I need you on a portable six-axis welding cobot for shipyards and steel fabricators. They're short of welders and their workpieces don't fit in a robot cell, so the robot goes to the work. Two people lift it onto the plate, a welder in gloves leads the torch along the seam, stores the points right there, and it welds. The yards own these machines and mend them themselves. A joint's dead electronics must be changed on site within an hour with hand tools, and they want few kinds of spares.

Numbers: 3 kg at the tool flange, torch and handles included. At least 550 mm from shoulder to wrist, 180°/s on every axis, repeating within 0.1 mm, IP54, under 32 kg complete. It stands on flat steel 20 mm or thicker, on a patch 450 mm across, often with no edge in reach, and nobody may drill or tack the plate. One person sets and frees it by hand with 150 N at most, and a power cut mustn't loosen it. It mustn't shift in a hard stop, even on an oily plate. Welding current mustn't get back through the arm. The tool face is ISO 9409-1-50-4-M6. The torch is an air-cooled 350 A type with a 38 mm round body and a 30 mm cable. The arm must also fit the yards' fixed stands, four M6 on a 110 mm circle. Our control box is settled: 48 V, 12 A lasting, 24 A for 2 s, 220 W on average.

We'll build 300 a year, for about €9,000 each without control box and welding supply. We're a machine shop and buy in castings and mouldings. Any tooling has to earn itself back in two years. We have two fitters, so faults must show on the bench, not in a finished arm.

---

## What the arm has to hold

The worst steady load is on the shoulder, J2, with the arm stretched out level and the hand pointing forward. I set the axes 280, 240 and 102 mm apart, which gives 622 mm from J2 to J6's axis. With estimated link masses and 3 kg centred 250 mm in front of the tool face:

(5.5 × 0.14 + 2.5 × 0.43 + 1.6 × 0.52 + 1.6 × 0.56 + 0.4 × 0.63 + 3 × 0.88) × 9.81 = 63 N m.

At the wrist, J4 holds J6, the flange and the same load: (1.6 × 0.04 + 0.4 × 0.11 + 3 × 0.36) × 9.81 = 12 N m.

## The main choices

| Choice | Option | At the brief's limits | Result |
|---|---|---|---|
| Hold on the plate | Clamps | Need an edge | Out |
| | Electromagnets | Let go in a power cut | Out |
| | Permanent magnets switched by hand | Need neither | Taken |
| Joints | Six small | 14 N m lasting against 63 | Out |
| | Six large | At least 0.55 kg more in each wrist joint puts J2 at 72 N m or more, against 64 | Out |
| | Three large, three small | 63 against 64 | Taken |
| Joint housings | Milled from solid | Starts from a block of up to 2.6 kg, 900 times a year per size | Out on price |
| | Pressure die casting | Dear tool for 900 a year | Out on tooling |
| | Gravity die casting | Simple mould, machined registers | Taken |

## Standing on steel

Three legs sit on any flat plate without rocking. Each carries a steel pole block with two N52 discs. The lower disc is fixed and a lever turns the upper one. When their poles agree, the flux goes down into the plate. When they oppose, it closes inside the block.

A 56 mm gap under the 88 mm block leaves two poles of 16 × 51.6 mm. At 1.9 T they pull 1.9² × 0.00165 / (2 × 4π × 10⁻⁷) = 2.4 kN on thick, clean steel.

Twist decides the leg length. The magnets stand 155 mm from the centre. At an oily friction of 0.1 they resist (3 × 2,400 + 280) × 0.1 × 0.155 = 116 N m, against J1's drive peak of 110. At 120 mm it would be 90, and a move at J1's peak would shift the base. J1's brake gives 0.5 × 121 = 60.5 N m. The large brake's 145 would shift the base at any friction under 0.125. Tipping is no issue: lifting one magnet over the line through the other two takes 2,400 × 0.2325 = 558 N m, against 145 from J2's brake plus 748 × 0.262 = 196 from a side push that already slides an oily base.

The levers reach 120 mm from their spindles. A lever that is on lies 6° past dead centre, between a stop screw and a sprung catch.

A 2 mm laminate ring, with insulating bushes and caps at the screws, parts the base from the arm. The ring stands 2 mm proud, so the surface path outside is 8 mm. Inside the hub it is 5 mm. The foot's four M6 screws lie on the 110 mm circle, so the arm also goes onto a fixed stand. Bare, the foot would conduct there, so the box holds a kit: a closed laminate disc, Ø140 × 2 mm, and for each screw a flanged bush 20 mm long and a cap. The foot's pockets are open, and a washer's edge lies only (13.5 − 12) / 2 + 2 = 2.75 mm from the foot, so this cap comes down over the washer and grips the bush's flange. The disc's surface path is (140 − 128) / 2 + 2 = 8 mm. The foot's screw holes are 8 mm wide to take the bushes, with washers under the heads, and its M6 × 35 screws still reach 10 mm into the stand.

## Two sizes of one joint

Every joint has the same order from output to cap: strain wave reducer with its own output bearing, frameless motor, brake, motor encoder, drive board, output encoder. The flexspline is held, so the ratios are 121 and 101.

| N m at the joint | J1 to J3 | J4 to J6 |
|---|---|---|
| Needed, lasting | 63 (J2) | 12 (J4) |
| Motor, at 0.7 efficiency | 0.8 × 121 × 0.7 = 68 | 0.25 × 101 × 0.7 = 18 |
| Reducer, nominal / mean / peak | 52 / 64 / 110 | 10 / 14 / 36 |
| Brake | 1.2 × 121 = 145; in J1 0.5 × 121 = 60.5 | 0.5 × 101 = 50.5 |

At 180°/s the motors turn at 3,630 and 3,030 rpm. The second encoder reads the output itself, so wind-up in the reducer is measured.

J1 carries no weight, so it takes the small joints' brake, equal in bore and length; the large bearing plate is drilled for both. In J2 that brake could let the arm sink, with 60.5 N m against 63, so a label on J1's housing keeps this joint to its place. Nor may a large joint without the label go into J1 before it has the small brake: its 145 N m would shift the base on an oily plate.

One Ø66 mm drive board serves both sizes, for the sake of price and spares. It sets the small housing's mouth at Ø66.8.

## Links and their couplings

Each link plugs in with an 8.5 mm spigot, a dowel and radial M3 screws under a silicone band, so any joint comes out from outside. In a brake stop the worst of a large coupling's 24 screws sees 2 × 145 / (24 × 0.040) = 302 N, and the worst of a small one's eight 2 × 50.5 / (8 × 0.035) = 361 N. A screw tightened to 2.4 kN grips with 480 N at a friction of 0.2. With 16 screws a large coupling would ask 453 N of the worst and have only 6% in hand.

The upper arm is a Ø89 mm tube with a 4.5 mm wall. The upper arm stands 118 mm beside J1; the elbow joint and the forearm's bend together bring the arm back by as much.

## The welder's end

An aluminium core, Ø36 with a 16 mm bore, carries the torch's load through the grip. A 50 N m brake stop bends it with 50,500 / 4,400 = 11 MPa, tripled at the shell screw's hole, against a yield of 240, so the plastic halves carry only the hand and ten keys. Below it a plate holds a force sensor with a guiding stick, and an offset bar with the 38 mm torch clamp. Two dowels across each bracket joint put the torch clamp back in place after a repair.

## Materials and processes

| Pieces | Material | Process | What it asks of the shape |
|---|---|---|---|
| Joint housings | A356 | Gravity die cast, milled | 6 mm barrel wall, blended port, cored hollow |
| Forearm, base hub | A356 | Sand cast, milled | Core held through the forearm's open ends; draft on the hub |
| Base legs | 6061-T6 | Sawn, milled, welded to the hub | Magnet seats milled in one plane after welding |
| Foot, arm tube, motor cases, tool flange | 6061-T6 | Turned, drilled, partly milled | Round sections |
| Output flanges | 7075-T6 | Turned, hard anodised | Rim is the O-ring's track |
| Rotor shafts | C45 | Turned, hardened, ground | Seal tracks about 0.1 mm smaller in diameter than the seats |
| Pole blocks | S235 | Milled | Thin webs between the poles |
| Caps, cap rings, grip halves | PC-ABS | Moulded | 0.6° draft on the grip |
| Key panel | PA12 | Printed | No mould for 300 a year |
| Guiding stick | Acetal | Turned | Plain taper |

Reducers, motors, brakes, encoder rings, bearings, force sensor and torch are bought. The reducers, the large motor and the brakes are ordered to our sizes.

## Wires through the middle

Each joint has a 10 mm tube on its axis that turns with the output, so wires never touch the fast shaft. Each power pole is two AWG20 wires sharing 12 A lasting, thin enough for the twist, 1,900° a metre at most against 2,500; how often they bear it is to be tested. Lugs and plugs pass the tube, so each bus harness is fitted finished and tested. The 30 mm torch cable stays outside, tied twice to the upper arm.

## Building and mending

Each joint is completed up to its cap and run on the bench. Then it is leak-tested there, with its cap on for the test and its openings plugged. The arm then grows from the foot outward: joint, screws, band, lugs. Tool flange, caps, grip and torch follow.

For a dead board the fitter takes off the cap, leads, cable holder, encoder nut, board screws and earth stud. The joint stays in the arm and is zeroed again at its two marks. A motor or brake comes out on the output side, so that joint has to leave the arm.

## Check against the brief

| Target | Verdict |
|---|---|
| 3 kg at the flange | Not shown: J2 needs 63 of 64 N m by estimated masses, without the torch cable's pull, and J2 and J4 pass their reducers' nominal 52 and 10. Load and reducer life must be worked out and tested; past 64 the links must shrink, with 72 mm to spare. Grip and torch use 2.2 kg |
| 550 mm reach | Met: 622 mm |
| 180°/s | Geared for it; to be tested under load |
| 0.1 mm repeatability | To be tested |
| IP54 | Sealed at joints, caps, couplings and grip; the foot still needs a seal underneath; to be tested |
| Under 32 kg | Not shown: about 28.5 kg by estimate leaves 3.5 for the torch's cable and the lever switches, which must be weighed; any excess has to come off the base |
| 450 mm patch | Met: 406 mm, levers on. They swing out to 275 mm from the centre |
| Steel from 20 mm, no drilling, safe in a power cut | Met by the magnets on cool steel; pull to be tested. N52 stands about 80 °C, so the weld's heat in the plate must be worked out |
| 150 N at the lever | To be tested |
| No shift in a hard stop on oil | Not shown: 116 N m against 60.5 from J1's brake, but only 5% over the 110 from its drive, with the arm's side force left out. J1's peak must be capped or the legs lengthened. Pull and oily friction are to be tested, and so are J1's longer stop and its brake's heat |
| No welding current through the arm | Insulated on its own base, and on a fixed stand by the kit, with 8 mm of surface path outside on each; both to be tested |
| Tool face, torch, stand | Met in size: 50 mm circle, 38 mm clamp, 110 mm circle. The tool face's H7 fits must still be specified |
| 48 V, 12 A / 24 A, 220 W | Wired for 12 A; 24 A overloads the supply socket's 14 A pins for 2 s, which its maker must allow; the box must plan moves within its limits; average to be tested |
| Keys in gloves | To be tested: the smallest are 9.5 mm |
| Board within an hour | To be tested |
| Few spares | Met: two joint sizes, one drive board. J1 differs from J2 and J3 only in its brake and label |
| Bench testing | Met for joints and bus harnesses; the caps' seals close for good only in the finished arm, so each joint is first leak-tested on the bench |
| €9,000, tooling back in two years | Not costed, which has to come before release. Served by the shared board, cast housings and printed panel |

Still open: a brake stop can load the reducers above their peak rating, 145 N m against 110 and 50.5 against 36, so their maker must agree or the brakes must be weaker. Travel has no hard stops and must get them. The torch cable's slack covers welding moves but not the wrist's whole range, so it needs more slack or a limit in the box.

## A base that can slide or tip, and six brakes at once

No sensor tells the controller that a lever is off, so the arm can start unheld and tip. That need is missed. A switch at each lever must block the start, with wires that don't bridge the laminate ring. Still to be worked out are a place for it that spatter can't reach, and its way into the control box: all eight pins of the supply socket are taken.

The coupling screws have 33% in hand with one brake stopping at a time, less the side force at J4's coupling, 49 mm from its axis, but a power cut shuts all six. What the worst screw sees then must still be worked out before release.

The lever switches and the stand's kit aren't yet in the model that follows, and both hold up its release.

design.py (build123d, millimetres) builds the pieces and their assembly, and ends with product, the parts list, where each made piece names the folder of its shop programs. Part 1 of 4:

FILE: design.py
import functools
import math
from types import SimpleNamespace

from build123d import *


# ---- Axes and pose
SHOULDER_HEIGHT = 140
UPPER_ARM = 280
FOREARM = 240
WRIST_OFFSET = 102  # J4 to J5, and J5 to J6
FLANGE_OFFSET = 100
POSE = (42, 19, -103.3, 17.8, 9.2, -159)
BASE_TURN = -83
FOOT_TURN = 66  # the supply socket
SPEED = 180

# ---- Threads and fits
CLEAR = {2: 2.4, 2.5: 2.9, 3: 3.4, 4: 4.5, 5: 5.5, 6: 6.6}
PITCH = {2: 0.4, 2.5: 0.45, 3: 0.5, 4: 0.7, 5: 0.8, 6: 1}
CAP_HEAD = {2: 3.8, 2.5: 4.5, 3: 5.5, 4: 7, 5: 8.5, 6: 10}  # ISO 4762
KEY = {2: 1.5, 2.5: 2, 3: 2.5, 4: 3, 5: 4, 6: 5}
COUNTERBORE = {2: 4.3, 3: 6, 4: 8, 5: 10, 6: 11}
SUNK_HEAD = 2.24  # ISO 10642, in diameters
LEAD = 0.5  # lead-in chamfer
BREAK = 0.3
DRAFT = 0.6  # degrees, on mouldings
PLAY = 0.04  # off a spigot's diameter
CLOSE = 0.01  # off the diameter of a register that lines up a drive
TIGHT = 0.02  # interference of a pressed shaft or pin

# ---- Couplings between links: spigot, dowel and radial screws under a band
SPIGOT = 8.5
BAND_T, BAND_GRIP = 1, 0.3
SEAM = 0.5
COUPLING_SCREW, COUPLING_SCREW_L, COUPLING_Z = 3, 10, -4.2  # 10.9 at 2.4 kN: each grips with 480 N, and a brake stop asks 361 N of the worst, in a small coupling
DOWEL, DOWEL_L, DOWEL_HOLE, DOWEL_DEPTH = 3, 6, 3.1, 4
MARK_D, MARK_DEPTH, MARK_Z = 2, 0.6, 6  # zero marks on both sides of each joint's seam
DIMPLE_TURN, DIMPLE_Z = 207, 79  # near the cap of a wrist joint
LABEL_L, LABEL_H, LABEL_T, LABEL_Z = 40, 14, 0.3, 48  # on J1's housing

# ---- Sizes that both joint modules share; z runs from the output seam to the cap
OUTPUT_FACE = 2
DISH_FLOOR = -2
FLANGE_TOP, RIM_GAP = 6.5, 0.15
O_RING_CORD, O_RING_Z, O_RING_GROOVE, O_RING_ROOM = 1.5, 3.5, 2, 1.3
TUBE_D, TUBE_BORE, TUBE_BOSS, TUBE_FOOT = 12, 10, 28, -7
TUBE_GROUND = TUBE_D - 0.01  # g5
TUBE_SEAT = TUBE_GROUND - TIGHT
TUBE_PITCH, TUBE_THREAD_L = 0.5, 3.9
TUBE_BEARING_D, TUBE_BEARING_W, TUBE_BEARING_SPLIT, TUBE_BALL_D = 18, 4, 13.9, 1.6  # 6701
TUBE_BEARING_SEAT = TUBE_BEARING_D - 0.01  # M6, as the outer ring turns
GEAR_RING = 15.5
WAVE_Z, WAVE_L = 8, 8
CASE_FLANGE, CASE_BOSS, SHOULDER = 3, 31, 7
BEARING_BORE, BEARING_D, BEARING_W, BEARING_SPLIT = 17, 26, 5, 19.9  # 6803
BEARING_LIP, BALL_D = 21, 2.4
BEARING_SEAT = BEARING_BORE + 0.01  # m5
RETAINER_D, RETAINER_BORE, RETAINER_T, RETAINER_NIP = 36, 23.5, 1.5, 0.3  # the rear bearing stands out of its plate by the nip
RETAINER_R, RETAINER_SCREWS, RETAINER_SCREW_L = 15.75, (30, 150, 270), 6
SNAP_GROOVE, SNAP_GROOVE_W, SNAP_D, SNAP_T = 16.4, 1.3, 19.9, 1.2  # snap ring SW 17
SEAL_D, OUTPUT_SEAL_D, SEAL_W = 23, 22, 3
SHAFT_BORE, SHAFT_END, SHAFT_SHOULDER, ENCODER_SEAT, SHAFT_NOSE = 13, 16, 19.5, 15, -0.4
SHAFT_PRESS = SHAFT_END + 0.03  # 0.015 tight at least in a bore of H6: the brake hub holds 5 N m, the brake gives 1.2
SEAL_TRACK, OUTPUT_TRACK = BEARING_BORE - 0.1, SHAFT_END - 0.1  # within h11, and under the seats beside them: nothing is pressed over a track
WINDING, WINDING_RIM, AIR_GAP, MAGNET_OVER, SLOTS, POLES = 4, 1.6, 0.6, 2, 18, 20
WASHER_ROOM = 1.4
PLATE_SPIGOT, PLATE_RIM = 2, 3
PLATE_SCREWS = (45, 135, 225, 315)
BRAKE_SCREWS = (90, 210, 330)
BRAKE_HUB_D, BRAKE_SQUARE, BRAKE_HUB_L = 21, 18.5, 5.5
MOTOR_LEAD, BRAKE_LEAD, LEAD_NOTCH = 205, 240, 8
POST_R, POST_H, POSTS = 22, 6, (-10, 135, 270)
ENCODER_D, ENCODER_BORE, ENCODER_T, READER_R, RING_LIFT = 30, 15, 1.5, 11.25, 1.4  # a ring on each side of the board, 0.5 off its reader
MOTOR_RING_Z = POST_H - RING_LIFT - ENCODER_T
ENCODER_SHIM_D, ENCODER_SHIM_BORE, ENCODER_SHIM_T = 21, 15.1, 0.5  # DIN 988; chosen from 0.1 to 1 for each ring by depth gauge, which sets its gap within 0.05
MOTOR_HUB_D, MOTOR_HUB_RIM, MOTOR_HUB_FOOT, SHAFT_TOP, TUBE_BEARING_Z = 21, 32, -7, -2, -1.2  # from the brake's end
NUT_NOSE, NUT_THREAD_Z, NUT_DISC, TUBE_TOP, NUT_TOP = 0.8, 2.6, 4.7, 5.9, 7  # from the board's top
NUT_HEX, NUT_RELIEF_D, NUT_RELIEF_W = 16, 12.3, 1.1
BOARD_D, BOARD_HOLE, BOARD_T = 66, 14, 1.6
BOARD_NOTCH_R, BOARD_NOTCH_W, MOTOR_PEG = 28.5, 9, (-23, 5.7)
TERMINALS, TERMINAL_W, TERMINAL_H, TERMINAL_LEGS, LUG_T = ((14, 21), (1, 25)), 7, 8, 5.87, 0.8  # +48 V and 0 V; each takes two ring lugs, back to back
HOLDER_H, HOLDER_T, HOLDER_POST, HOLDER_FLOOR, HOLDER_PEG = 13.5, 2.5, 8, 2, (27, -7)
PORT_TIE, TIE_BAR_Y = 30.75, -3.8  # the tie bars stand beside the axis and over the board's notch
WINDOW_W, WINDOW_BELOW, WINDOW_ABOVE = 26, 10, 21

# ---- Caps
CAP_H, CAP_T, CAP_SKIRT, CAP_EDGE = 4, 2.3, 1, 1.2
GASKET_T, GASKET_ROOM, GASKET_W = 1.5, 1, 3.5  # squeezed by a third when the cap's rim seats
MOUTH_L, CAP_SPIGOT, CAP_SPIGOT_T = 3, 1.5, 1.2  # the gasket lies round the cap's spigot, on the rim of a bored mouth
CAP_SCREWS = (45, 135, 225, 315)


def joint_size(name, d, port_z, port, length, blend, coupling, screws, ratio, gear_d, gear_circle, output_d, output_circle, gear_end, wave, stack, gap_d, rotor_bore, brake_d, brake_l):
    """A joint module: its outside, its reducer, motor and brake, and the stack that follows from them."""
    m = SimpleNamespace(**locals())
    m.r = d / 2
    m.neck = m.r - BAND_T  # under the band
    m.pilot = m.r - 5  # coupling spigot
    m.room = m.r - 6  # cast bore behind the shoulder
    m.throat = m.r - 12  # inside a coupling
    m.dish = m.r - 10.8  # inside an output flange
    m.dowel_r = m.r - 8
    m.gear_r, m.gear_screw_r, m.output_r, m.output_screw_r = gear_d / 2, gear_circle / 2, output_d / 2, output_circle / 2
    m.race_r = m.gear_r - 10.5
    m.rim = m.gear_r - RIM_GAP  # the O-ring runs on it
    m.output_screws = range(0, 360, 360 // screws)
    m.stator_r, m.case_r, m.plate_screw_r = m.pilot - 10, m.pilot - 6, m.pilot - 8
    m.brake_screw_r = brake_d / 2 - 3
    m.cap_screw_r, m.cap_r = m.r - 3.5, 0.8 * m.r
    m.gasket_r = m.cap_screw_r - 1.1
    m.mouth = max(m.gasket_r - GASKET_W, BOARD_D / 2 + 0.4)  # the board passes it
    m.seat = gear_end + CASE_FLANGE
    m.front_bearing = gear_end - BEARING_W / 2
    m.washer_z = m.front_bearing - WASHER_ROOM
    m.seal_z = m.washer_z - 1 - SEAL_W
    m.stack_z = gear_end + 7.5
    m.stack_end = m.stack_z + stack
    m.case_end = m.stack_end + 7
    m.plate_z = m.case_end - PLATE_SPIGOT
    m.rear_bearing = m.plate_z - RETAINER_NIP
    m.snap_z = m.rear_bearing + BEARING_W
    m.brake_z = m.case_end + 5.5
    m.hub_z = m.brake_z + 1
    m.hub_end = m.hub_z + BRAKE_HUB_L
    m.brake_end = m.brake_z + brake_l
    m.board_z = m.brake_end + POST_H
    m.board_top = m.board_z + BOARD_T
    m.end = length - CAP_H
    m.port_place = Pos(port, 0, port_z) * Rot(0, 90, 0)
    return m


LARGE = joint_size("Large", d=90, port_z=62, port=56, length=111, blend=8, coupling=[a + 7.5 for a in range(0, 360, 15)], screws=12,
                   ratio=120, gear_d=84, gear_circle=77, output_d=70, output_circle=62, gear_end=31, wave=50, stack=16, gap_d=43, rotor_bore=33, brake_d=58, brake_l=14)
SMALL = joint_size("Small", d=80, port_z=53, port=49, length=100, blend=5, coupling=[a + 22.5 for a in range(0, 360, 45)], screws=8,
                   ratio=100, gear_d=70, gear_circle=64, output_d=50, output_circle=44, gear_end=25.5, wave=35, stack=8, gap_d=35, rotor_bore=26, brake_d=50, brake_l=14)
SIZES = (LARGE, LARGE, LARGE, SMALL, SMALL, SMALL)
BRAKES = (SMALL, LARGE, LARGE, SMALL, SMALL, SMALL)  # J1's slips before the magnets do on an oily plate
ARM_OFFSET = LARGE.port + LARGE.port_z

# ---- Links
ARM_TUBE_D = 89
ARM_TUBE_BORE, ARM_TUBE_RELIEF, ARM_TUBE_LAND = 68, 80, 8
ARM_TUBE_L = UPPER_ARM - 2 * LARGE.port
GREY_BAND = 23
FOREARM_L = FOREARM - SMALL.port
FOREARM_WALL = 4.5
ELBOW_R = LARGE.port - SPIGOT
ELBOW_ROWS = ((0, 45), (15, 44.5), (30, 43.5), (45, 42), (60, 41), (75, 40.3), (90, 40))  # angle round the bend, radius
TIE_PLACES, TIE_W, TIE_T = (59, 164), 4.8, 1.3  # from J2
HOSE_D, HOSE_TURN = 30, -8

# ---- Foot
FOOT_D, FOOT_RIM, FOOT_CONE_D, FOOT_BORE = 128, 19, 122, 84
FOOT_H = SHOULDER_HEIGHT - LARGE.port_z
FOOT_BOLT_R, FOOT_POCKET, FOOT_FLARE, FOOT_BLEND, FOOT_BOLTS = 55, 16, 40, 6, (45, 135, 225, 315)
SUPPLY_Z, SUPPLY_FACE, SUPPLY_SPOT, SUPPLY_THREAD, SUPPLY_PITCH = 30, 52, 33, 20, 1.5  # the spot face takes a 22 mm socket
SUPPLY_SOCKET_IN, SUPPLY_SOCKET_OUT, SUPPLY_PLUG_L = 12, 12, 46  # M17 connector

# ---- Magnetic base
BASE_H, BASE_D, BASE_PLATE_T, BASE_PILOT_H = 122, 176, 18, 3
BASE_SCREW_R, BASE_SCREWS = 70, (30, 90, 150, 210, 270, 330)
BASE_SINK_D, BASE_SINK, BASE_HOLE, BASE_THREAD = 14, 11.5, 8, 18
RING_T, RING_BORE, COLLAR_D, COLLAR_T, SLEEVE_L = 2, 120, 13.5, 2, 8  # ring, bushes and caps keep the welding current out of the arm's earth wire
RING_D, RING_RELIEF = BASE_D + 4, 2  # the ring stands proud of hub and plate: 8 mm of creepage
WASHER_D, WASHER_BORE, WASHER_T, SCREW_CAP_T = 12, 6.4, 1.6, 1.2  # ISO 7089; 5 kN a screw press the bush with 80 MPa
HUB_TOP = BASE_H - BASE_PLATE_T - RING_T
HUB_LOW_D, HUB_BORE, HUB_FLOOR, HUB_STEP, HUB_SIDE = 156, 126, 20, 62, 66
HUB_WINDOW_W, HUB_WINDOW_TOP, HUB_WINDOW_R = 60, 88, 14
HUB_NOTCH_W, HUB_NOTCH_H = 30, 11
LEGS = (0, 120, 240)
LEG_W, LEG_WALL, LEG_LIFT, LEG_TOP, LEG_START, LEG_END, LEG_EDGE = 70, 9, 2, 59, 69, 200, 1.5
SPINDLE_R = 155
SEAT_STOCK, SEAT_START, SEAT_CORNER = 1, 100, 10  # the pole blocks' seats are milled in one plane after welding
POLE_L, POLE_W, POLE_H, POLE_BORE, POLE_FLOOR = 88, 51.6, 50, 48, 5
POLE_GAP_W, POLE_GAP_H = 56, 3
POLE_SCREWS = [(x, y) for x in (-35, 35) for y in (-20, 20)]
MAGNET_H, SHIM_T, LINER_T, LINER_TIGHT = 20, 0.5, 0.2, 0.06
MAGNET_PIN, KEY_PIN_L, KEY_PIN_Z, KEY_NOTCH = 5, 24, 9, 5
DRIVE_PINS, DRIVE_PIN_L, DRIVE_HOLE = (-14, 12), 12, 5.3  # uneven, so that the magnet goes on one way only
MAGNET_TOP = POLE_FLOOR + 2 * MAGNET_H + SHIM_T
LID_W, LID_T, LID_HOLE = 64, 3, 18.6
SPINDLE_D, SPINDLE_COLLAR, SPINDLE_COLLAR_T, SPINDLE_TIP, BUSH_D, BUSH_L = 16, 38, 3.6, 12, 18, 10
SPINDLE_JOURNAL = SPINDLE_D - 0.09  # runs free in the bush, whose bore closes as it is pressed in
STOP_SCREW, STOP_R, CROSS_PIN, CROSS_PIN_L, CROSS_PIN_Z, CROSS_PIN_TURN = 6, 15, 6, 28, 65.5, -90
LEVER_SWING = 96  # to each side: six degrees past the magnets' dead centres
STOP_TURN = LEVER_SWING + math.degrees(math.asin((CAP_HEAD[STOP_SCREW] + CROSS_PIN) / 2 / STOP_R))
STOPS = (CROSS_PIN_TURN - STOP_TURN, CROSS_PIN_TURN + STOP_TURN)
CATCH_D, CATCH_FLAT, CATCH_H, CATCH_RAMP, CATCH_BUTTON, CATCH_R, CATCH_PLAY = 14, 5, 4.7, 25, 9, 22, 0.3
CATCH_FOOT, CATCH_FOOT_T, CATCH_TRAVEL = 16, 2, 5
CATCH_SPRING_D, CATCH_SPRING_WIRE, CATCH_SPRING_L, CATCH_SPRING_FREE = 5.5, 0.5, 10, 13
CATCH_WELL, CATCH_WELL_D = CATCH_FOOT_T + CATCH_TRAVEL, CATCH_FOOT + 0.25
LEVER_Z, LEVER_D, LEVER_GRIP_D, LEVER_TAIL, LEVER_NECK, LEVER_L = 96, 18, 21, 28, 45, 120
LEVER_FLAT, LEVER_SOCKET, LEVER_PIN, LEVER_PIN_L = 5.5, 10.5, 5, 16
LEVER_HUB_D, LEVER_HUB_Z = 22, 77
LEVER_POSE = (18, -96, -96)

# ---- Tool flange; z = 0 is the tool face
FLANGE_L = FLANGE_OFFSET - SMALL.port_z
ISO_FACE, ISO_RECESS, ISO_R, ISO_PIN, ISO_BOLTS = 63, 31.5, 25, 6, (45, 135, 225, 315)  # ISO 9409-1-50-4-M6
ISO_STEP, ISO_DEPTH = 2, 5
LIGHT_Z, LIGHT_H, LIGHT_BORE, LIGHT_WINDOW, LIGHTS = 26, 3, 72, 10, (35, 125, 215, 305)
LIGHT_PLAY, LIGHT_SEAL, LIGHT_GROOVE = 0.05, 74, 1.1  # the ring is bonded to the flange, and sealed to the collar by an O-ring
FLANGE_JOINT, FLANGE_SCREW_R, FLANGE_SCREWS = 31, 31.5, (60, 150, 240, 330)
FLANGE_WELL, FLANGE_WELL_Z, TOOL_BOARD_Z = 40, 8, 23
TOOL_BOARD_D, TOOL_BOARD_R, TOOL_BOARD_SCREWS, TOOL_NOTCH_R, TOOL_NOTCH_W = 54, 23.5, (45, 165, 285), 13.5, 13
TIE_POST_AT, TIE_POST_D, TIE_POST_H = (0, -4), 4, 8
SOCKET_Z, SOCKET_FACE, SOCKET_SPOT, SOCKET_THREAD, SOCKET_IN, BUTTON_TURN = 14.5, 38, 17, 12, 11, 90
PLUG_TURN, PLUG_BEND, PLUG_TAIL = -20, 19, 28

# ---- Grip
GRIP_L, GRIP_SKIRT, GRIP_TOP, GRIP_MOUTH = 132, 14, ISO_STEP - 0.6, ISO_FACE + 0.4
GRIP_WALL, GRIP_RIM, GRIP_RIB, GRIP_RIBS = 3, 4, 1.4, (-94, -106)
LAP_H, LAP_PLAY, LAP_OVER, LAP_DRAFT = 1.5, 0.1, 0.6, 3  # lap joint along the seam
RIM_LEAN, RIM_LEAN_H = 4, 20  # inside the lower rim the side walls lean toward the keys, so that core and cavity shut at an angle
GRIP_SEAL, GRIP_SEAL_CORD, GRIP_SEAL_SEAT, GRIP_SEAL_W = 60, 2, 60.4, 2.7  # O-ring in the mouth
GRIP_GASKET_T, GRIP_GASKET_ROOM, GRIP_GASKET_CORNER = 2, 1.2, 23  # under the lower rim
GRIP_SLOT_Y, GRIP_SLOT_L, GRIP_SLOT_W, GRIP_SLOT_DEPTH = 45, 14, 2.5, 0.5
GRIP_ROWS = ((-14, 39.5, 39.5, 39.5, 2), (-20, 33, 33, 33, 2), (-26, 28, 28, 28, 2), (-33, 27, 27, 27, 2), (-41, 28, 29, 28, 2.2), (-50, 30, 33, 29, 2.7), (-60, 31, 35, 30, 3.1),
             (-74, 32, 36, 31, 3.2), (-92, 33, 36, 31.5, 3.2), (-112, 34, 36, 32.5, 3.2), (-132, 35, 36, 33.5, 3.2))  # z, back, front, half width, fullness of the front
BOSS_Y, BOSS_Z, BOSS_D, BOSS_PILOT, BOSS_DEPTH, WELL_D, WELL_BORE, WELL_FLOOR = 22.5, (-56, -124), 4.8, 1.6, 8.5, 7.4, 4.8, 2  # for the screws that join the halves
CORE_D, CORE_BORE, CORE_FLANGE, CORE_SCREW_R = 36, 16, 8, 13
SHELL_SCREW_Z, SHELL_SCREW_TURN, SHELL_SCREW_FACE = -100, 120, 31.5
KEYPAD_Z, PANEL_W, PANEL_H, PANEL_R, PANEL_LEDGE = -89.5, 46, 63, 9, 1.2
PANEL_X, PANEL_T, PANEL_CURVE = 29.5, 6, 70
MAT_T, MAT_WEB, MAT_BAR, MAT_BARS = 2.7, 0.5, 1.2, (-14.3, 0, 14.3)  # 0.3 mm over switches of 1.9 mm
MAT_RIM, MAT_SQUEEZE, MAT_POST_HOLE = 1, 0.5, 4  # the board presses the mat's rim on the panel, and its holes hug the posts
KEY_H, KEY_SIZE, KEY_PITCH, KEY_ROW, WIDE_ROW, WIDE_W, WIDE_H = 7, 9.5, 14.3, 7, 21.5, 18.5, 11
SWITCHES = [(x * KEY_PITCH, y) for y in (KEY_ROW, -KEY_ROW) for x in (-1, 0, 1)] + [(x, y) for y in (WIDE_ROW, -WIDE_ROW) for x in (-10, 10)]
KEYPAD_W, KEYPAD_H, KEYPAD_R, KEYPAD_POSTS = 43, 58, 6.5, [(x * KEY_PITCH / 2, y) for x in (-1, 1) for y in (-13.2, 13.2)]
ENTRY_TURN, ENTRY_Z, ENTRY_FACE, ENTRY_D, ENTRY_SPOT = 90, -15, 39, 6, 9
GLAND_AT, GLAND_D = (-28.5, -4), 6

# ---- Bracket, sensor and stick
LOWER_PLATE_T, LOWER_PLATE_HALF, LOWER_PLATE_CORNER, TONGUE_END, TONGUE_HALF = 12, 35, 17, 76, 15
PLATE_Z = -GRIP_L - LOWER_PLATE_T
SENSOR_X, SENSOR_HALF, SENSOR_CORNER, SENSOR_H, SENSOR_SEAM = 8, 32, 12, 29, 14
SENSOR_SCREWS = [(x, y) for x in (-20, 20) for y in (-21, 21)]
STICK_FLANGE, STICK_FLANGE_T, STICK_D, STICK_TIP_D, STICK_L, STICK_SCREW_R, STICK_SCREWS = 62, 9, 28, 25, 110, 25, (88, 208, 328)
STICK_BLEND, BRACKET_CORNER = 5, 4
BAR_W, BAR_T, BAR_START, BAR_BEND, BAR_SLOPE, TORCH_LEAN = 22, 13, 45, 88, 54, 22
BAR_SCREWS, CLAMP_SCREWS, SCREW_SINK = (54, 68), (30, 45), 5.5
BRACKET_PIN, BRACKET_PIN_SLIP, BRACKET_PIN_L, BRACKET_PIN_DEPTH = 4, 4.03, 10, 6.5  # two across each joint: pressed into one piece, a slip fit in the other
CORE_PINS, BAR_PINS, CLAMP_PINS = (90, 270), ((49.5, 7), (71, -7)), ((25, 7), (49.5, -7))
CLAMP_U, CLAMP_D, CLAMP_H, CLAMP_START, CLAMP_NOSE, CLAMP_KNEE = 98, 45, 43, 20, 7, 58
EAR_T, EAR_END, EAR_SCREW_Y, EAR_SCREW_Z, SLIT = 16, 33, -27, (-11, -33), 2

# ---- Torch; z = 0 is the top of the clamp
TORCH_D, TORCH_NUT_Z, TORCH_NUT_H, TORCH_NUT_D, TORCH_COLLAR_D, TORCH_TOP = 38, 76, 21, 46, 43, 117
TORCH_FLUTES, TORCH_FLUTE_W = 8, 2.5
NECK_D, NECK_BORE, NECK_Z, NECK_R, NECK_BEND = 16, 6, -225, 45, 30
NECK_THREAD, DIFFUSER_THREAD, DIFFUSER_L, NOZZLE_SEAT = 15, 10, 30, 8
INSULATOR_D, INSULATOR_L, NOZZLE_D, NOZZLE_TIP_D, NOZZLE_L, STICK_OUT = 25, 16, 24, 17, 65, 14
GUARD_R, GUARD_BEND, GUARD_D, GUARD_WIRE = 140, 67, 37, 2.4
GUARD_TURNS = ((5, 3.4), (13, 10.2), (4, 3.4))  # turns, pitch

UP = (Align.CENTER, Align.CENTER, Align.MIN)
DOWN = (Align.CENTER, Align.CENTER, Align.MAX)


# ======== Features

def polar(r, angle):
    return r * math.cos(math.radians(angle)), r * math.sin(math.radians(angle))


def spaced(count):
    """Angles of an even ring of holes that straddles the x axis."""
    return [(k + 0.5) * 360 / count for k in range(count)]


def ring(r, angles, z, down=False):
    """Places on a bolt circle; their z points out of the work."""
    return [Pos(*polar(r, a), z) * Rot(180 * down, 0, 0) for a in angles]


def radial(r, angles, z):
    return [Rot(0, 0, a) * Pos(r, 0, z) * Rot(0, 90, 0) for a in angles]


def half_section(*corners, blends=()):
    """The section of a round piece from its corners (r, z) or (r, z, chamfer); blends are (r, z, radius)."""
    points = []
    for before, here, after in zip(corners[-1:] + corners[:-1], corners, corners[1:] + corners[:1]):
        at = Vector(here[:2])
        points += [at + (Vector(other[:2]) - at).normalized() * here[2] for other in (before, after)] if len(here) > 2 else [at]
    with BuildSketch(Plane.XZ) as section:
        with BuildLine():
            Polyline(*points, close=True)
        make_face()
        for r, z, radius in blends:
            fillet(section.vertices().sort_by_distance((r, z))[0], radius)
    return section.sketch


def holes(places, d, depth):
    with Locations(*places):
        Cylinder(d / 2, depth, align=DOWN, mode=Mode.SUBTRACT)


def spot_faces(places, d, height):
    with Locations(*places):
        Cylinder(d / 2, height, align=UP, mode=Mode.SUBTRACT)


def sunk_holes(places, screw, depth):
    head = SUNK_HEAD * screw / 2
    holes(places, CLEAR[screw], depth)
    with Locations(*[p * Pos(0, 0, BREAK) for p in places]):
        Cone(screw / 4, head + BREAK, head + BREAK - screw / 4, align=DOWN, mode=Mode.SUBTRACT)


def zero_marks(places):
    holes([p * Pos(0, 0, LEAD) for p in places], MARK_D, MARK_DEPTH + LEAD)


def coupling_screws(m):
    return radial(m.neck - 0.1, m.coupling, COUPLING_Z)


def socket_features(m, place):
    """The female half of a coupling, whose end face lies at place."""
    with BuildPart(mode=Mode.PRIVATE) as cutter:
        revolve(half_section((0, -SPIGOT), (m.pilot, -SPIGOT), (m.pilot, -LEAD), (m.pilot + 2 * LEAD, LEAD), (0, LEAD)))
        revolve(half_section((m.neck, -SPIGOT), (m.r + 5, -SPIGOT), (m.r + 5, LEAD), (m.neck, LEAD)))
    add(place * cutter.part, mode=Mode.SUBTRACT)
    sunk_holes([place * p for p in coupling_screws(m)], COUPLING_SCREW, m.neck - m.pilot + 1)
    holes([place * Pos(0, m.dowel_r, -SPIGOT)], DOWEL_HOLE, DOWEL_DEPTH)


def spigot_holes(m, place):
    """Threads and dowel hole of a coupling's male half."""
    holes([place * p for p in radial(m.pilot + LEAD, m.coupling, COUPLING_Z)], COUPLING_SCREW, m.pilot - m.throat + 1)
    holes([place * p for p in ring(m.dowel_r, [90], -SPIGOT, True)], DOWEL - TIGHT, DOWEL_DEPTH)


def sleeve(d, bore, length):
    with BuildPart() as part:
        Cylinder(d / 2, length, align=UP)
        Hole(bore / 2)
    return part.part


def o_ring(bore, cord=O_RING_CORD):
    with BuildPart() as part:
        Torus((bore + cord) / 2, cord / 2)
    return part.part


def wave_washer(d, bore, t, height):
    """Three waves, at the working height."""
    wave = (height - t) / 2
    rims = [Edge.make_spline([(*polar(across / 2, a), wave + wave * math.cos(math.radians(3 * a))) for a in range(0, 360, 10)], periodic=True) for across in (bore, d)]
    with BuildPart() as part:
        extrude(Face.make_surface_from_curves(*rims), amount=t, dir=(0, 0, 1))
    return part.part


# ======== Joint modules

def housing_skin(m):
    """Barrel and side port, blended."""
    with BuildPart() as skin:
        with Locations(Pos(0, 0, -10) * Rot(0, 0, 180)):
            Cylinder(m.r, m.length + 20, align=UP)
        with Locations(m.port_place * Pos(0, 0, 10)):
            Cylinder(m.neck, m.port + 10, align=DOWN)
        fillet([e for e in skin.edges() if e.geom_type not in (GeomType.CIRCLE, GeomType.LINE)], m.blend)
    return skin.part


def port_room(m):
    """The hollow of the side port, and the cable window through the barrel's wall"""
    with BuildPart() as room:
        with Locations(m.port_place):
            Cylinder(m.throat, m.port, align=DOWN)
        Cylinder(m.r - 1, m.length, align=UP, rotation=(0, 0, 180), mode=Mode.SUBTRACT)
        with BuildSketch(Plane.YZ.offset(m.case_r - 4)):
            with Locations((0, m.port_z + (WINDOW_ABOVE - WINDOW_BELOW) / 2)):
                RectangleRounded(WINDOW_W, WINDOW_ABOVE + WINDOW_BELOW, 6)
        extrude(amount=m.port - m.case_r + 4)
    return room.part


def housing_marks(m):
    return radial(m.r, (0, 180), MARK_Z) + radial(m.r, [DIMPLE_TURN] * (m is SMALL), DIMPLE_Z)


def housing(m):
    skin, room = housing_skin(m), port_room(m)
    with BuildPart() as part:
        add(skin)
        split(bisect_by=Plane.XY.offset(SEAM), keep=Keep.TOP)
        split(bisect_by=Plane.XY.offset(m.end), keep=Keep.BOTTOM)
        split(bisect_by=Plane.YZ.offset(m.port), keep=Keep.BOTTOM)
        revolve(half_section((0, 0), (m.gear_r + 2 * LEAD, 0), (m.gear_r, SEAM + LEAD), (m.gear_r, m.seat), (m.case_r + 0.2, m.seat), (m.case_r + 0.2, m.seat + SHOULDER),
                             (m.room, m.seat + SHOULDER, 1), (m.room, m.end - MOUTH_L - m.room + m.mouth), (m.mouth, m.end - MOUTH_L), (m.mouth, m.length), (0, m.length)),
                mode=Mode.SUBTRACT)  # reducer seat, shoulder and mouth
        with Locations((0, 0, O_RING_Z)):
            Cylinder(m.rim + O_RING_ROOM, O_RING_GROOVE, mode=Mode.SUBTRACT)
        add(room, mode=Mode.SUBTRACT)
        socket_features(m, m.port_place)
        zero_marks(housing_marks(m))
        holes(ring(m.gear_screw_r, spaced(m.screws), m.seat, True), 3, SHOULDER + 2)
        holes(ring(m.cap_screw_r, CAP_SCREWS, m.end), 2, 6)
    return part.part


def output_flange(m):
    """Carries the next link on the reducer's output, and in its boss the wire tube and the seal of the rotor shaft's nose; the O-ring runs on its hard-anodised rim"""
    spigot, boss, floor = m.pilot - PLAY / 2, TUBE_BOSS / 2, OUTPUT_FACE - SEAL_W
    with BuildPart() as part:
        revolve(half_section((TUBE_BORE / 2, -SPIGOT, 1.2), (spigot, -SPIGOT, LEAD), (spigot, 0.2), (m.rim, SEAM), (m.rim, FLANGE_TOP, 1), (m.output_r, FLANGE_TOP, LEAD),
                             (m.output_r, OUTPUT_FACE), (OUTPUT_SEAL_D / 2, OUTPUT_FACE, BREAK), (OUTPUT_SEAL_D / 2, floor), (TUBE_SEAT / 2, floor, BREAK), (TUBE_SEAT / 2, TUBE_FOOT), (TUBE_BORE / 2, TUBE_FOOT)))
        revolve(half_section((boss, -SPIGOT), (m.dish, -SPIGOT), (m.dish, DISH_FLOOR), (boss, DISH_FLOOR)), mode=Mode.SUBTRACT)
        holes(ring(m.output_screw_r, m.output_screws, OUTPUT_FACE), CLEAR[3], OUTPUT_FACE - DISH_FLOOR)
        spigot_holes(m, Location())
    return part.part


def wire_tube(m):
    """Turns the output encoder and keeps the wires off the fast shaft; its front is pressed into the flange, a bearing carries its rear"""
    r, top = TUBE_GROUND / 2, m.board_top + TUBE_TOP
    with BuildPart() as part:
        revolve(half_section((TUBE_BORE / 2, TUBE_FOOT, 0.2), (r, TUBE_FOOT, LEAD), (r, top, BREAK), (TUBE_BORE / 2, top, 0.2)))
    return part.part


def make_motor_encoder_hub():
    """On the rotor shaft's end: seats the wire tube's bearing and the motor's encoder ring, and screens this from the brake"""
    r, rim, top, seat = MOTOR_HUB_D / 2, MOTOR_HUB_RIM / 2, MOTOR_RING_Z + 0.6, (ENCODER_D + PLAY) / 2
    with BuildPart() as part:
        revolve(half_section((ENCODER_SEAT / 2, MOTOR_HUB_FOOT, BREAK), (r, MOTOR_HUB_FOOT, BREAK), (r, 1), (rim, 1, BREAK), (rim, top, 0.2), (seat, top, 0.2), (seat, MOTOR_RING_Z),
                             (TUBE_BEARING_SEAT / 2, MOTOR_RING_Z, BREAK), (TUBE_BEARING_SEAT / 2, TUBE_BEARING_Z), (ENCODER_SEAT / 2, TUBE_BEARING_Z)))
    return part.part


def nut_outline():
    with BuildSketch() as outline:
        RegularPolygon(NUT_HEX / 2, 6, major_radius=False)
    return outline.sketch


def make_output_encoder_nut():
    """Carries the output's encoder ring on a shim. It centres on the wire tube, screws down on its end and covers its edge; off, it frees board and output flange"""
    nose, seat, relief = (ENCODER_BORE - PLAY) / 2, RING_LIFT + ENCODER_T + ENCODER_SHIM_T, TUBE_TOP - NUT_RELIEF_W
    with BuildPart() as part:
        revolve(half_section((0, NUT_NOSE), (nose, NUT_NOSE, BREAK), (nose, seat), (ENCODER_D / 2, seat), (ENCODER_D / 2, NUT_DISC, BREAK), (0, NUT_DISC)))
        extrude(Pos(0, 0, NUT_DISC) * nut_outline(), amount=NUT_TOP - NUT_DISC)
        revolve(half_section((0, NUT_NOSE), (TUBE_D / 2 + BREAK, NUT_NOSE), (TUBE_D / 2, NUT_NOSE + BREAK), (TUBE_D / 2, relief), (NUT_RELIEF_D / 2, relief), (NUT_RELIEF_D / 2, TUBE_TOP),
                             (TUBE_BORE / 2, TUBE_TOP), (TUBE_BORE / 2, NUT_TOP - 0.8), (TUBE_BORE / 2 + 0.8, NUT_TOP), (0, NUT_TOP)), mode=Mode.SUBTRACT)
    return part.part


def motor_case(m):
    """Holds stator, grease seal and the front bearing, which floats on a wave washer; its flange lies between reducer and housing"""
    bore, floor, rim = m.stator_r + PLAY / 2, m.stack_z - WINDING - 1, m.gear_r - CLOSE / 2
    with BuildPart() as part:
        revolve(half_section((SEAL_D / 2, m.seal_z, BREAK), (CASE_BOSS / 2, m.seal_z, LEAD), (CASE_BOSS / 2, m.gear_end), (rim, m.gear_end, BREAK), (rim, m.seat, LEAD),
                             (m.case_r, m.seat), (m.case_r, m.case_end, BREAK), (bore, m.case_end, BREAK), (bore, m.stack_z), (m.stator_r - 1.1, m.stack_z),
                             (m.stator_r - 1.1, floor), (BEARING_D / 2, floor, LEAD), (BEARING_D / 2, m.washer_z), (BEARING_LIP / 2, m.washer_z),
                             (BEARING_LIP / 2, m.seal_z + SEAL_W), (SEAL_D / 2, m.seal_z + SEAL_W)))
        holes(ring(m.gear_screw_r, spaced(m.screws), m.seat), CLEAR[3], CASE_FLANGE)
        holes(ring(m.plate_screw_r, PLATE_SCREWS, m.case_end), 2, 6.5)
        with Locations(Rot(0, 0, MOTOR_LEAD) * Pos(m.plate_screw_r, 0, m.stack_end)):
            Box(10, LEAD_NOTCH, 10, align=UP, mode=Mode.SUBTRACT)
    return part.part


def rotor_shaft(m):
    """Hollow; carries wave generator, rotor, brake hub and motor encoder. Both grease seals run on its hardened and ground front"""
    nose, end, track, seat, shoulder, rotor = OUTPUT_TRACK / 2, SHAFT_PRESS / 2, SEAL_TRACK / 2, BEARING_SEAT / 2, SHAFT_SHOULDER / 2, (m.rotor_bore - PLAY) / 2
    start, stop, top, tip = m.stack_z - MAGNET_OVER, m.stack_end + MAGNET_OVER, m.brake_end + SHAFT_TOP, (ENCODER_SEAT + TIGHT) / 2
    with BuildPart() as part:
        revolve(half_section((SHAFT_BORE / 2, SHAFT_NOSE), (nose - 0.4, SHAFT_NOSE), (nose, SHAFT_NOSE + 0.7), (nose, WAVE_Z), (end, WAVE_Z), (end, WAVE_Z + WAVE_L), (track, WAVE_Z + WAVE_L, 0.1),
                             (track, m.front_bearing), (seat, m.front_bearing), (seat, m.front_bearing + BEARING_W), (shoulder, m.front_bearing + BEARING_W),
                             (shoulder, start - 2), (rotor + 1.5, start - 2, BREAK), (rotor + 1.5, start), (rotor, start), (rotor, stop, LEAD),
                             (shoulder, stop), (shoulder, m.rear_bearing), (seat, m.rear_bearing), (seat, m.hub_z, 0.2), (end, m.hub_z),
                             (end, m.hub_end - BREAK, 0.2), (tip, m.hub_end - BREAK), (tip, top, BREAK), (SHAFT_BORE / 2, top)))
        revolve(half_section((SNAP_GROOVE / 2, m.snap_z), (shoulder, m.snap_z), (shoulder, m.snap_z + SNAP_GROOVE_W), (SNAP_GROOVE / 2, m.snap_z + SNAP_GROOVE_W)), mode=Mode.SUBTRACT)
    return part.part


def lead_notch(m, inset=0):
    """The motor's leads lie in it while the drive passes the housing's shoulder."""
    with BuildSketch() as notch:
        with Locations(Rot(0, 0, MOTOR_LEAD) * Pos(m.stator_r + 0.2 + inset, 0)):
            RectangleRounded(10, LEAD_NOTCH - 2 * inset, 2.2 - inset, align=(Align.MIN, Align.CENTER))
    return notch.sketch


def retainer_screws(m):
    return ring(RETAINER_R, RETAINER_SCREWS, m.rear_bearing - RETAINER_T + RETAINER_SCREW_L)


def bearing_plate(m):
    """Closes the motor case, seats the rotor's fixed bearing and carries the brake"""
    spigot, rim = m.stator_r + (PLAY - CLOSE) / 2, m.case_end + PLATE_RIM
    with BuildPart() as part:
        revolve(half_section((BEARING_D / 2, m.plate_z, BREAK), (spigot, m.plate_z, LEAD), (spigot, m.case_end), (m.case_r, m.case_end), (m.case_r, rim, BREAK),
                             (m.stator_r - 0.5, rim), (m.stator_r - 0.5, m.brake_z, BREAK), (BEARING_LIP / 2, m.brake_z, BREAK), (BEARING_LIP / 2, m.snap_z), (BEARING_D / 2, m.snap_z)))
        holes(ring(m.plate_screw_r, PLATE_SCREWS, rim), CLEAR[2], PLATE_RIM)
        for r in {m.brake_screw_r, SMALL.brake_screw_r}:  # the large plate takes either brake
            holes(ring(r, BRAKE_SCREWS, m.brake_z), 2.5, m.brake_z - m.plate_z)
        holes(retainer_screws(m), CLEAR[2], RETAINER_SCREW_L)
        spot_faces(retainer_screws(m), COUNTERBORE[2], RETAINER_SCREW_L)
        extrude(lead_notch(m), amount=rim, mode=Mode.SUBTRACT)
    return part.part


def make_bearing_retainer():
    """Clamps the rear bearing's outer ring in its plate; shoulder and snap ring hold the inner one. So the reducer's thrust, 110 N at most, moves the rotor neither way"""
    with BuildPart() as part:
        Cylinder(RETAINER_D / 2, RETAINER_T, align=UP)
        Hole(RETAINER_BORE / 2)
        holes(ring(RETAINER_R, RETAINER_SCREWS, RETAINER_T), 2, RETAINER_T)
    return part.part


def cap_gasket(m):
    with BuildPart() as part:
        Cylinder(m.gasket_r, GASKET_T, align=UP)
        Hole(m.mouth)
    return part.part


def cap(m):
    rim, crown, top, step, spigot = m.r - CAP_SKIRT - 0.2, m.cap_r - 0.15, CAP_H + 0.2, m.gasket_r + 0.4, m.mouth - 0.15
    with BuildPart() as part:
        revolve(half_section((0, top - 2), (crown - 2.5, top - 2), (crown - 2, GASKET_ROOM), (step, GASKET_ROOM), (step, 0), (rim, 0), (rim, CAP_T), (crown, CAP_T), (crown, top, BREAK), (0, top)))
        revolve(half_section((spigot - CAP_SPIGOT_T, GASKET_ROOM), (spigot - CAP_SPIGOT_T + 0.1, -CAP_SPIGOT), (spigot - 0.1, -CAP_SPIGOT), (spigot, GASKET_ROOM)))
        holes(ring(m.cap_screw_r, CAP_SCREWS, CAP_H), CLEAR[2], CAP_H)
        split(bisect_by=Plane.YZ.offset(rim - LEAD), keep=Keep.BOTTOM)  # flat for the gate's stub
    return part.part


def cap_ring(m):
    with BuildPart() as part:
        revolve(half_section((m.cap_r, CAP_T), (m.r - CAP_SKIRT, CAP_T), (m.r - CAP_SKIRT, BREAK), (m.r, BREAK), (m.r, CAP_H, CAP_EDGE), (m.cap_r, CAP_H)))
        sunk_holes(ring(m.cap_screw_r, CAP_SCREWS, CAP_H), 2, CAP_H)
    return part.part


def band(m, width=SPIGOT):
    with BuildPart() as part:
        with Locations((0, 0, -SPIGOT)):
            Cylinder(m.r, width, align=UP)
        Hole(m.neck - BAND_GRIP)  # stretched over the neck
    return part.part


def make_large_housing(): return housing(LARGE)
def make_small_housing(): return housing(SMALL)
def make_large_output_flange(): return output_flange(LARGE)
def make_small_output_flange(): return output_flange(SMALL)
def make_large_wire_tube(): return wire_tube(LARGE)
def make_small_wire_tube(): return wire_tube(SMALL)
def make_large_motor_case(): return motor_case(LARGE)
def make_small_motor_case(): return motor_case(SMALL)
def make_large_rotor_shaft(): return rotor_shaft(LARGE)
def make_small_rotor_shaft(): return rotor_shaft(SMALL)
def make_large_bearing_plate(): return bearing_plate(LARGE)
def make_small_bearing_plate(): return bearing_plate(SMALL)
def make_large_cap_gasket(): return cap_gasket(LARGE)
def make_small_cap_gasket(): return cap_gasket(SMALL)
def make_large_cap(): return cap(LARGE)
def make_small_cap(): return cap(SMALL)
def make_large_cap_ring(): return cap_ring(LARGE)
def make_small_cap_ring(): return cap_ring(SMALL)
def make_large_band(): return band(LARGE)
def make_small_band(): return band(SMALL)
def make_elbow_band(): return band(LARGE, GREY_BAND)


def make_drive_board():
    with BuildPart() as part:
        with BuildSketch():
            Circle(BOARD_D / 2)
            Circle(BOARD_HOLE / 2, mode=Mode.SUBTRACT)
            with Locations(*[Rot(0, 0, a) * Pos(BOARD_NOTCH_R + 5, 0) for a in (0, MOTOR_LEAD, BRAKE_LEAD)]):
                RectangleRounded(10, BOARD_NOTCH_W, 1.5, mode=Mode.SUBTRACT)
        extrude(amount=BOARD_T)
        holes(ring(POST_R, POSTS, BOARD_T), 2.7, BOARD_T)
        holes([Pos(*MOTOR_PEG, BOARD_T)], 3, BOARD_T)
        holes([Pos(*HOLDER_PEG, BOARD_T)], 2.1, BOARD_T)
        with Locations(*TERMINALS), GridLocations(TERMINAL_LEGS, TERMINAL_LEGS, 2, 2):
            Hole(1.85 / 2)
    return part.part


def make_cable_holder():
    """A post on one of the board's screws and a peg, with a tie bar that holds the wires on the axis, clear of the tube, and one over the board's notch"""
    (x, y), under = polar(POST_R, POSTS[0]), HOLDER_H - HOLDER_T
    with BuildPart() as part:
        with BuildSketch(Plane.XY.offset(under)):
            with Locations((x, y)):
                Circle(HOLDER_POST / 2)
            with Locations(HOLDER_PEG):
                Circle(2)
            with Locations((0, TIE_BAR_Y)):
                Polygon((-1.5, 1.4), (-1.5, -2.6), (x, -3.5), (PORT_TIE + 1.5, -1.4), (PORT_TIE + 1.5, 1.4), align=None)
        extrude(amount=HOLDER_T)
        for across, foot in ((0, NUT_TOP + 0.7), (PORT_TIE, 1)):
            with BuildSketch(Plane.XY.offset(under)):
                with Locations((across, TIE_BAR_Y)):
                    Rectangle(HOLDER_T, 2.3)
            extrude(amount=foot - under, taper=DRAFT)
        with Locations((x, y)):
            Cone(HOLDER_POST / 2 - 0.2, HOLDER_POST / 2, under, align=UP)
        with BuildSketch(Plane.XY.offset(under)):
            SlotCenterPoint((Vector(x, y) + Vector(HOLDER_PEG)) / 2, HOLDER_PEG, HOLDER_T)
        extrude(amount=-under, taper=DRAFT)
        with Locations(HOLDER_PEG):
            Cylinder(1, BOARD_T, align=DOWN)
        with Locations((x, y, HOLDER_FLOOR)):
            Cone(2.5, 2.7, HOLDER_H - HOLDER_FLOOR, align=UP, mode=Mode.SUBTRACT)
        holes([Pos(x, y, HOLDER_H)], CLEAR[2.5], HOLDER_H)
    return part.part


# ======== Bought parts of the joints

def reducer_ring(m):
    """Flexspline, and outer ring of the crossed roller bearing."""
    front, cup, brim = m.gear_end - GEAR_RING, (m.wave + PLAY) / 2, m.gear_end - 2.5
    with BuildPart() as part:
        revolve(half_section((m.race_r + 0.3, front), (m.gear_r, front, LEAD), (m.gear_r, m.gear_end, LEAD), (cup, m.gear_end), (cup, WAVE_Z), (cup + 0.3, WAVE_Z), (cup + 0.3, brim), (m.race_r + 0.3, brim)))
        holes(ring(m.gear_screw_r, spaced(m.screws), m.gear_end), 3.5, GEAR_RING)
    return part.part


def reducer_output(m):
    """Circular spline and inner ring of the crossed roller bearing."""
    step = m.gear_end - GEAR_RING - 0.5
    with BuildPart() as part:
        revolve(half_section((m.wave / 2 + 0.4, OUTPUT_FACE), (m.output_r, OUTPUT_FACE, LEAD), (m.output_r, step), (m.race_r, step), (m.race_r, m.gear_end - 2.8), (m.wave / 2 + 0.4, m.gear_end - 2.8)))
        holes(ring(m.output_screw_r, m.output_screws, OUTPUT_FACE, True), 3, 7)
    return part.part


def wave_generator(m):
    with BuildPart() as part:
        revolve(half_section((SHAFT_END / 2, WAVE_Z, 0.2), (m.wave / 2, WAVE_Z, LEAD), (m.wave / 2, WAVE_Z + 6, LEAD), (11, WAVE_Z + 6), (11, WAVE_Z + WAVE_L), (SHAFT_END / 2, WAVE_Z + WAVE_L, 0.2)))
    return part.part


def stator(m):
    with BuildPart() as part:
        revolve(half_section((m.gap_d / 2, m.stack_z), (m.stator_r, m.stack_z, BREAK), (m.stator_r, m.stack_end), (m.gap_d / 2, m.stack_end)))
        with Locations((0, 0, m.stack_z)), PolarLocations(m.gap_d / 2, SLOTS):
            Box(2.4, 1.2, m.stack, align=UP, mode=Mode.SUBTRACT)
    return part.part


def windings(m):
    inner, outer = m.gap_d / 2 + 1.3, m.stator_r - WINDING_RIM
    with BuildPart() as part:
        for root, tip in ((m.stack_z, m.stack_z - WINDING), (m.stack_end, m.stack_end + WINDING)):
            revolve(half_section((inner, root), (outer, root), (outer, tip, 1), (inner, tip, 1)))
    return part.part


def rotor(m):
    outer, length = m.gap_d / 2 - AIR_GAP, m.stack + 2 * MAGNET_OVER
    with BuildPart() as part:
        revolve(half_section((m.rotor_bore / 2, m.stack_z - MAGNET_OVER, BREAK), (outer, m.stack_z - MAGNET_OVER), (outer, m.stack_end + MAGNET_OVER), (m.rotor_bore / 2, m.stack_end + MAGNET_OVER)))
        with Locations((0, 0, m.stack_z - MAGNET_OVER)), PolarLocations(outer, POLES):
            Box(3, 0.5, length, align=UP, mode=Mode.SUBTRACT)  # between the magnets
    return part.part


def brake_body(m):
    """Friction plate, armature and coil body; the disc runs in the gap."""
    r, z, bore = m.brake_d / 2, m.brake_z, BEARING_LIP / 2
    with BuildPart() as part:
        revolve(half_section((bore - 1, z - 1), (bore, z - 1, BREAK), (bore, z), (r, z), (r, m.brake_end, LEAD), (bore + 0.5, m.brake_end), (bore + 0.5, z + 3.1), (r - 5, z + 3.1), (r - 5, z + 1.4),
                             (bore + 0.5, z + 1.4), (bore + 0.5, z + 0.6), (bore - 1, z + 0.6)))
        holes(ring(m.brake_screw_r, BRAKE_SCREWS, m.brake_end), CLEAR[2.5], m.brake_l)
        holes(ring(POST_R, POSTS, m.brake_end), 2.5, 7)
    return part.part

def brake_square(play):
    with BuildSketch() as square:
        Circle((BRAKE_HUB_D + play) / 2)
        Rectangle(BRAKE_SQUARE + play, BRAKE_SQUARE + play, mode=Mode.INTERSECT)
    return square.sketch


def brake_hub(m):
    with BuildPart() as part:
        extrude(Pos(0, 0, m.hub_z) * brake_square(0), amount=BRAKE_HUB_L)
        spot_faces([Pos(0, 0, m.hub_z)], SHAFT_END, BRAKE_HUB_L)
    return part.part


def brake_disc(m):
    """Slides on the hub's square, so that armature and friction plate both grip it."""
    with BuildPart() as part:
        with BuildSketch(Plane.XY.offset(m.brake_z + 1.5)):
            Circle(m.brake_d / 2 - 5.5)
        extrude(amount=1.5)
        extrude(brake_square(0.08), amount=m.brake_end, mode=Mode.SUBTRACT)
    return part.part


def make_encoder_ring():
    with BuildPart() as part:
        revolve(half_section((ENCODER_BORE / 2, 0, 0.2), (ENCODER_D / 2, 0, 0.2), (ENCODER_D / 2, ENCODER_T, 0.2), (ENCODER_BORE / 2, ENCODER_T, 0.2)))
    return part.part


def make_preload_washer(): return wave_washer(25.6, 21.4, 0.3, WASHER_ROOM)
def make_encoder_shim(): return sleeve(ENCODER_SHIM_D, ENCODER_SHIM_BORE, ENCODER_SHIM_T)


def make_joint_label():
    """Keeps the joint with the small brake out of J2, where it could let the arm sink"""
    r = LARGE.r
    with BuildPart() as part:
        Cylinder(r + LABEL_T, LABEL_H, align=UP)
        Cylinder(r, LABEL_H, align=UP, mode=Mode.SUBTRACT)
        with Locations((-r, 0, 0)):
            Box(r, 2 * r * math.sin(LABEL_L / 2 / r), LABEL_H, align=UP, mode=Mode.INTERSECT)
    return part.part


def make_snap_ring():
    with BuildPart() as part:
        Cylinder(SNAP_D / 2, SNAP_T, align=UP)
        Hole(SNAP_GROOVE / 2)
        Box(SNAP_D, 2, SNAP_T, align=(Align.MIN, Align.CENTER, Align.MIN), mode=Mode.SUBTRACT)
    return part.part


def bearing_rings(bore, d, width, split, ball):
    """The inner ring, and the outer ring with the row of balls."""
    with BuildPart() as inner:
        revolve(half_section((bore / 2, 0, BREAK), (split / 2, 0), (split / 2, width), (bore / 2, width, BREAK)))
        with Locations((0, 0, width / 2)):
            Torus((bore + d) / 4, (ball + PLAY) / 2, mode=Mode.SUBTRACT)
    with BuildPart() as outer:
        revolve(half_section((split / 2 + 0.2, 0), (d / 2, 0, BREAK), (d / 2, width, BREAK), (split / 2 + 0.2, width)))
        with Locations((0, 0, width / 2)):
            Torus((bore + d) / 4, ball / 2)
    return inner.part, outer.part


def lip_seal(shaft, d):
    lip, r, depth = shaft / 2, d / 2, (d - shaft) / 2
    with BuildPart() as part:
        revolve(half_section((lip, 0.5), (lip + depth / 4, 0.5), (lip + 0.4 * depth, 2), (r - depth / 3, 2), (r - depth / 3, 0), (r, 0), (r, SEAL_W, BREAK), (lip + depth / 5, SEAL_W), (lip, 1)))
    return part.part


def make_shaft_seal(): return lip_seal(SEAL_TRACK, SEAL_D)
def make_output_seal(): return lip_seal(OUTPUT_TRACK, OUTPUT_SEAL_D)


def make_power_terminal():
    with BuildPart() as part:
        Box(TERMINAL_W, TERMINAL_W, TERMINAL_H, align=UP)
        with GridLocations(TERMINAL_LEGS, TERMINAL_LEGS, 2, 2):
            Box(1.1, 1.1, 2.5, align=DOWN)
        holes([Pos(0, 0, TERMINAL_H)], 3, TERMINAL_H)
    return part.part


def make_standoff():
    with BuildPart() as part:
        with BuildSketch():
            RegularPolygon(2.5, 6, major_radius=False)
        extrude(amount=POST_H)
        Cylinder(1.25, 6, align=DOWN)
        holes([Pos(0, 0, POST_H)], 2.5, 5)
    return part.part


# ======== Standard screws and pins

def hex_socket(d, top, depth):
    with BuildSketch(Plane.XY.offset(top)) as socket:
        RegularPolygon(d / 2, 6, major_radius=False)
    extrude(socket.sketch, amount=-depth, mode=Mode.SUBTRACT)


@functools.cache
def cap_screw(d, length):
    with BuildPart() as part:
        Cylinder(CAP_HEAD[d] / 2, d, align=UP)
        Cylinder(d / 2, length, align=DOWN)
        hex_socket(KEY[d], d, 0.55 * d)
    return part.part


@functools.cache
def sunk_screw(d, length):
    head = SUNK_HEAD * d / 2
    with BuildPart() as part:
        revolve(half_section((0, -length), (d / 2, -length), (d / 2, d / 2 - head), (head, 0), (0, 0)))
        hex_socket(0.62 * d, 0, 0.44 * d)
    return part.part


@functools.cache
def button_screw(d, length):
    with BuildPart() as part:
        with BuildSketch(Plane.XZ):
            with BuildLine():
                rim = Polyline((0.38 * d, 0.55 * d), (0, 0.55 * d), (0, -length), (d / 2, -length), (d / 2, 0), (0.95 * d, 0), (0.95 * d, 0.08 * d))
                RadiusArc(rim @ 0, rim @ 1, 1.2 * d)
            make_face()
        revolve()
        hex_socket(0.6 * d, 0.55 * d, 0.35 * d)
    return part.part


def tapping_screw(length):
    with BuildPart() as part:  # ISO 7049 ST2.2
        revolve(half_section((0, -length), (1.1, -length), (1.1, 0), (2, 0), (2, 1.6, LEAD), (0, 1.6)))
    return part.part


@functools.cache
def dowel(d, length):
    with BuildPart() as part:
        Cylinder(d / 2, length, align=UP)
        chamfer(part.edges().filter_by(GeomType.CIRCLE), BREAK)
    return part.part


# ======== Links

ARM_TUBE_TOP = Pos(0, 0, ARM_TUBE_L) * Rot(180, 0, 0)
ELBOW_PORT = Pos(0, -LARGE.port, 0) * Rot(90, 0, 0)
FOREARM_END = Pos(0, 0, FOREARM_L) * Rot(180, 0, 90)
FOOT_MARK = radial(LARGE.r, [POSE[0] + 90 - FOOT_TURN], FOOT_H - SPIGOT - 1.5)
FOREARM_MARK = radial(SMALL.r, [-90], ELBOW_R + MARK_Z)
SUPPLY_PLACE = radial(SUPPLY_FACE, [0], SUPPLY_Z)[0]


def make_upper_arm_tube():
    m, r, top = LARGE, ARM_TUBE_D / 2, ARM_TUBE_L
    spigot, groove = m.pilot - PLAY / 2, ARM_TUBE_L + SPIGOT - GREY_BAND
    bore, relief = ARM_TUBE_BORE / 2, ARM_TUBE_RELIEF / 2
    with BuildPart() as part:
        revolve(half_section((bore, -SPIGOT, BREAK), (spigot, -SPIGOT, LEAD), (spigot, 0.1), (r, 0.1, BREAK), (r, groove), (m.neck, groove), (m.neck, top - 0.1, BREAK),
                             (spigot, top - 0.1), (spigot, top + SPIGOT, LEAD), (bore, top + SPIGOT, BREAK), (bore, top - ARM_TUBE_LAND),
                             (relief, top - ARM_TUBE_LAND), (relief, ARM_TUBE_LAND), (bore, ARM_TUBE_LAND)))
        spigot_holes(m, Location())
        spigot_holes(m, ARM_TUBE_TOP)
    return part.part


def elbow_sections(radii):
    """Circles that fan round the elbow's bend."""
    fan = [Pos(0, -ELBOW_R, ELBOW_R) * Rot(a, 0, 0) * Pos(0, 0, -ELBOW_R) * Rot(-90, 0, -90) for a, _ in ELBOW_ROWS]
    return [Face(Wire.make_circle(r, Plane(place))) for place, r in zip(fan, radii)]


def forearm_skin():
    with BuildPart() as skin:
        loft(elbow_sections([r for _, r in ELBOW_ROWS]))
        extrude(skin.faces().filter_by(Plane.XY)[0], amount=FOREARM_L - 0.1 - ELBOW_R)
    return skin.part


def forearm_room():
    """The cored hollow, which narrows to the couplings at both ends"""
    inner = SMALL.r - FOREARM_WALL
    with BuildPart() as room:
        loft(elbow_sections([LARGE.throat, LARGE.throat + 3.5, LARGE.throat + 5] + [r - FOREARM_WALL for _, r in ELBOW_ROWS[3:]]))
        extrude(room.faces().filter_by(Plane.XZ)[0], amount=SPIGOT)
        extrude(room.faces().filter_by(Plane.XY)[0], amount=FOREARM_L - 25 - ELBOW_R)
        revolve(half_section((0, FOREARM_L - 25), (inner - 0.1, FOREARM_L - 25), (SMALL.throat, FOREARM_L - 3), (SMALL.throat, FOREARM_L + SPIGOT), (0, FOREARM_L + SPIGOT)))
    return room.part


def make_forearm():
    skin, room, spigot = forearm_skin(), forearm_room(), SMALL.pilot - PLAY / 2
    with BuildPart() as part:
        add(skin)
        with Locations(ELBOW_PORT):
            Cylinder(LARGE.neck, SPIGOT, align=DOWN)
        revolve(half_section((0, FOREARM_L - 1), (spigot, FOREARM_L - 1), (spigot, FOREARM_L + SPIGOT, LEAD), (0, FOREARM_L + SPIGOT)))
        add(room, mode=Mode.SUBTRACT)
        socket_features(LARGE, ELBOW_PORT)
        spigot_holes(SMALL, FOREARM_END)
        zero_marks(FOREARM_MARK)
    return part.part


def foot_pocket(inset=0):
    """A bolt's pocket, which flares toward the rim."""
    r = FOOT_POCKET / 2 - inset
    (x, y), (dx, dy) = polar(r, 90 + FOOT_FLARE), polar(25, FOOT_FLARE)
    with BuildSketch() as pocket:
        with BuildLine():
            ThreePointArc((x, y), (-r, 0), (x, -y))
            Polyline((x, -y), (x + dx, -y - dy), (x + dx, y + dy), (x, y))
        make_face()
    return Pos(FOOT_BOLT_R, 0) * pocket.sketch
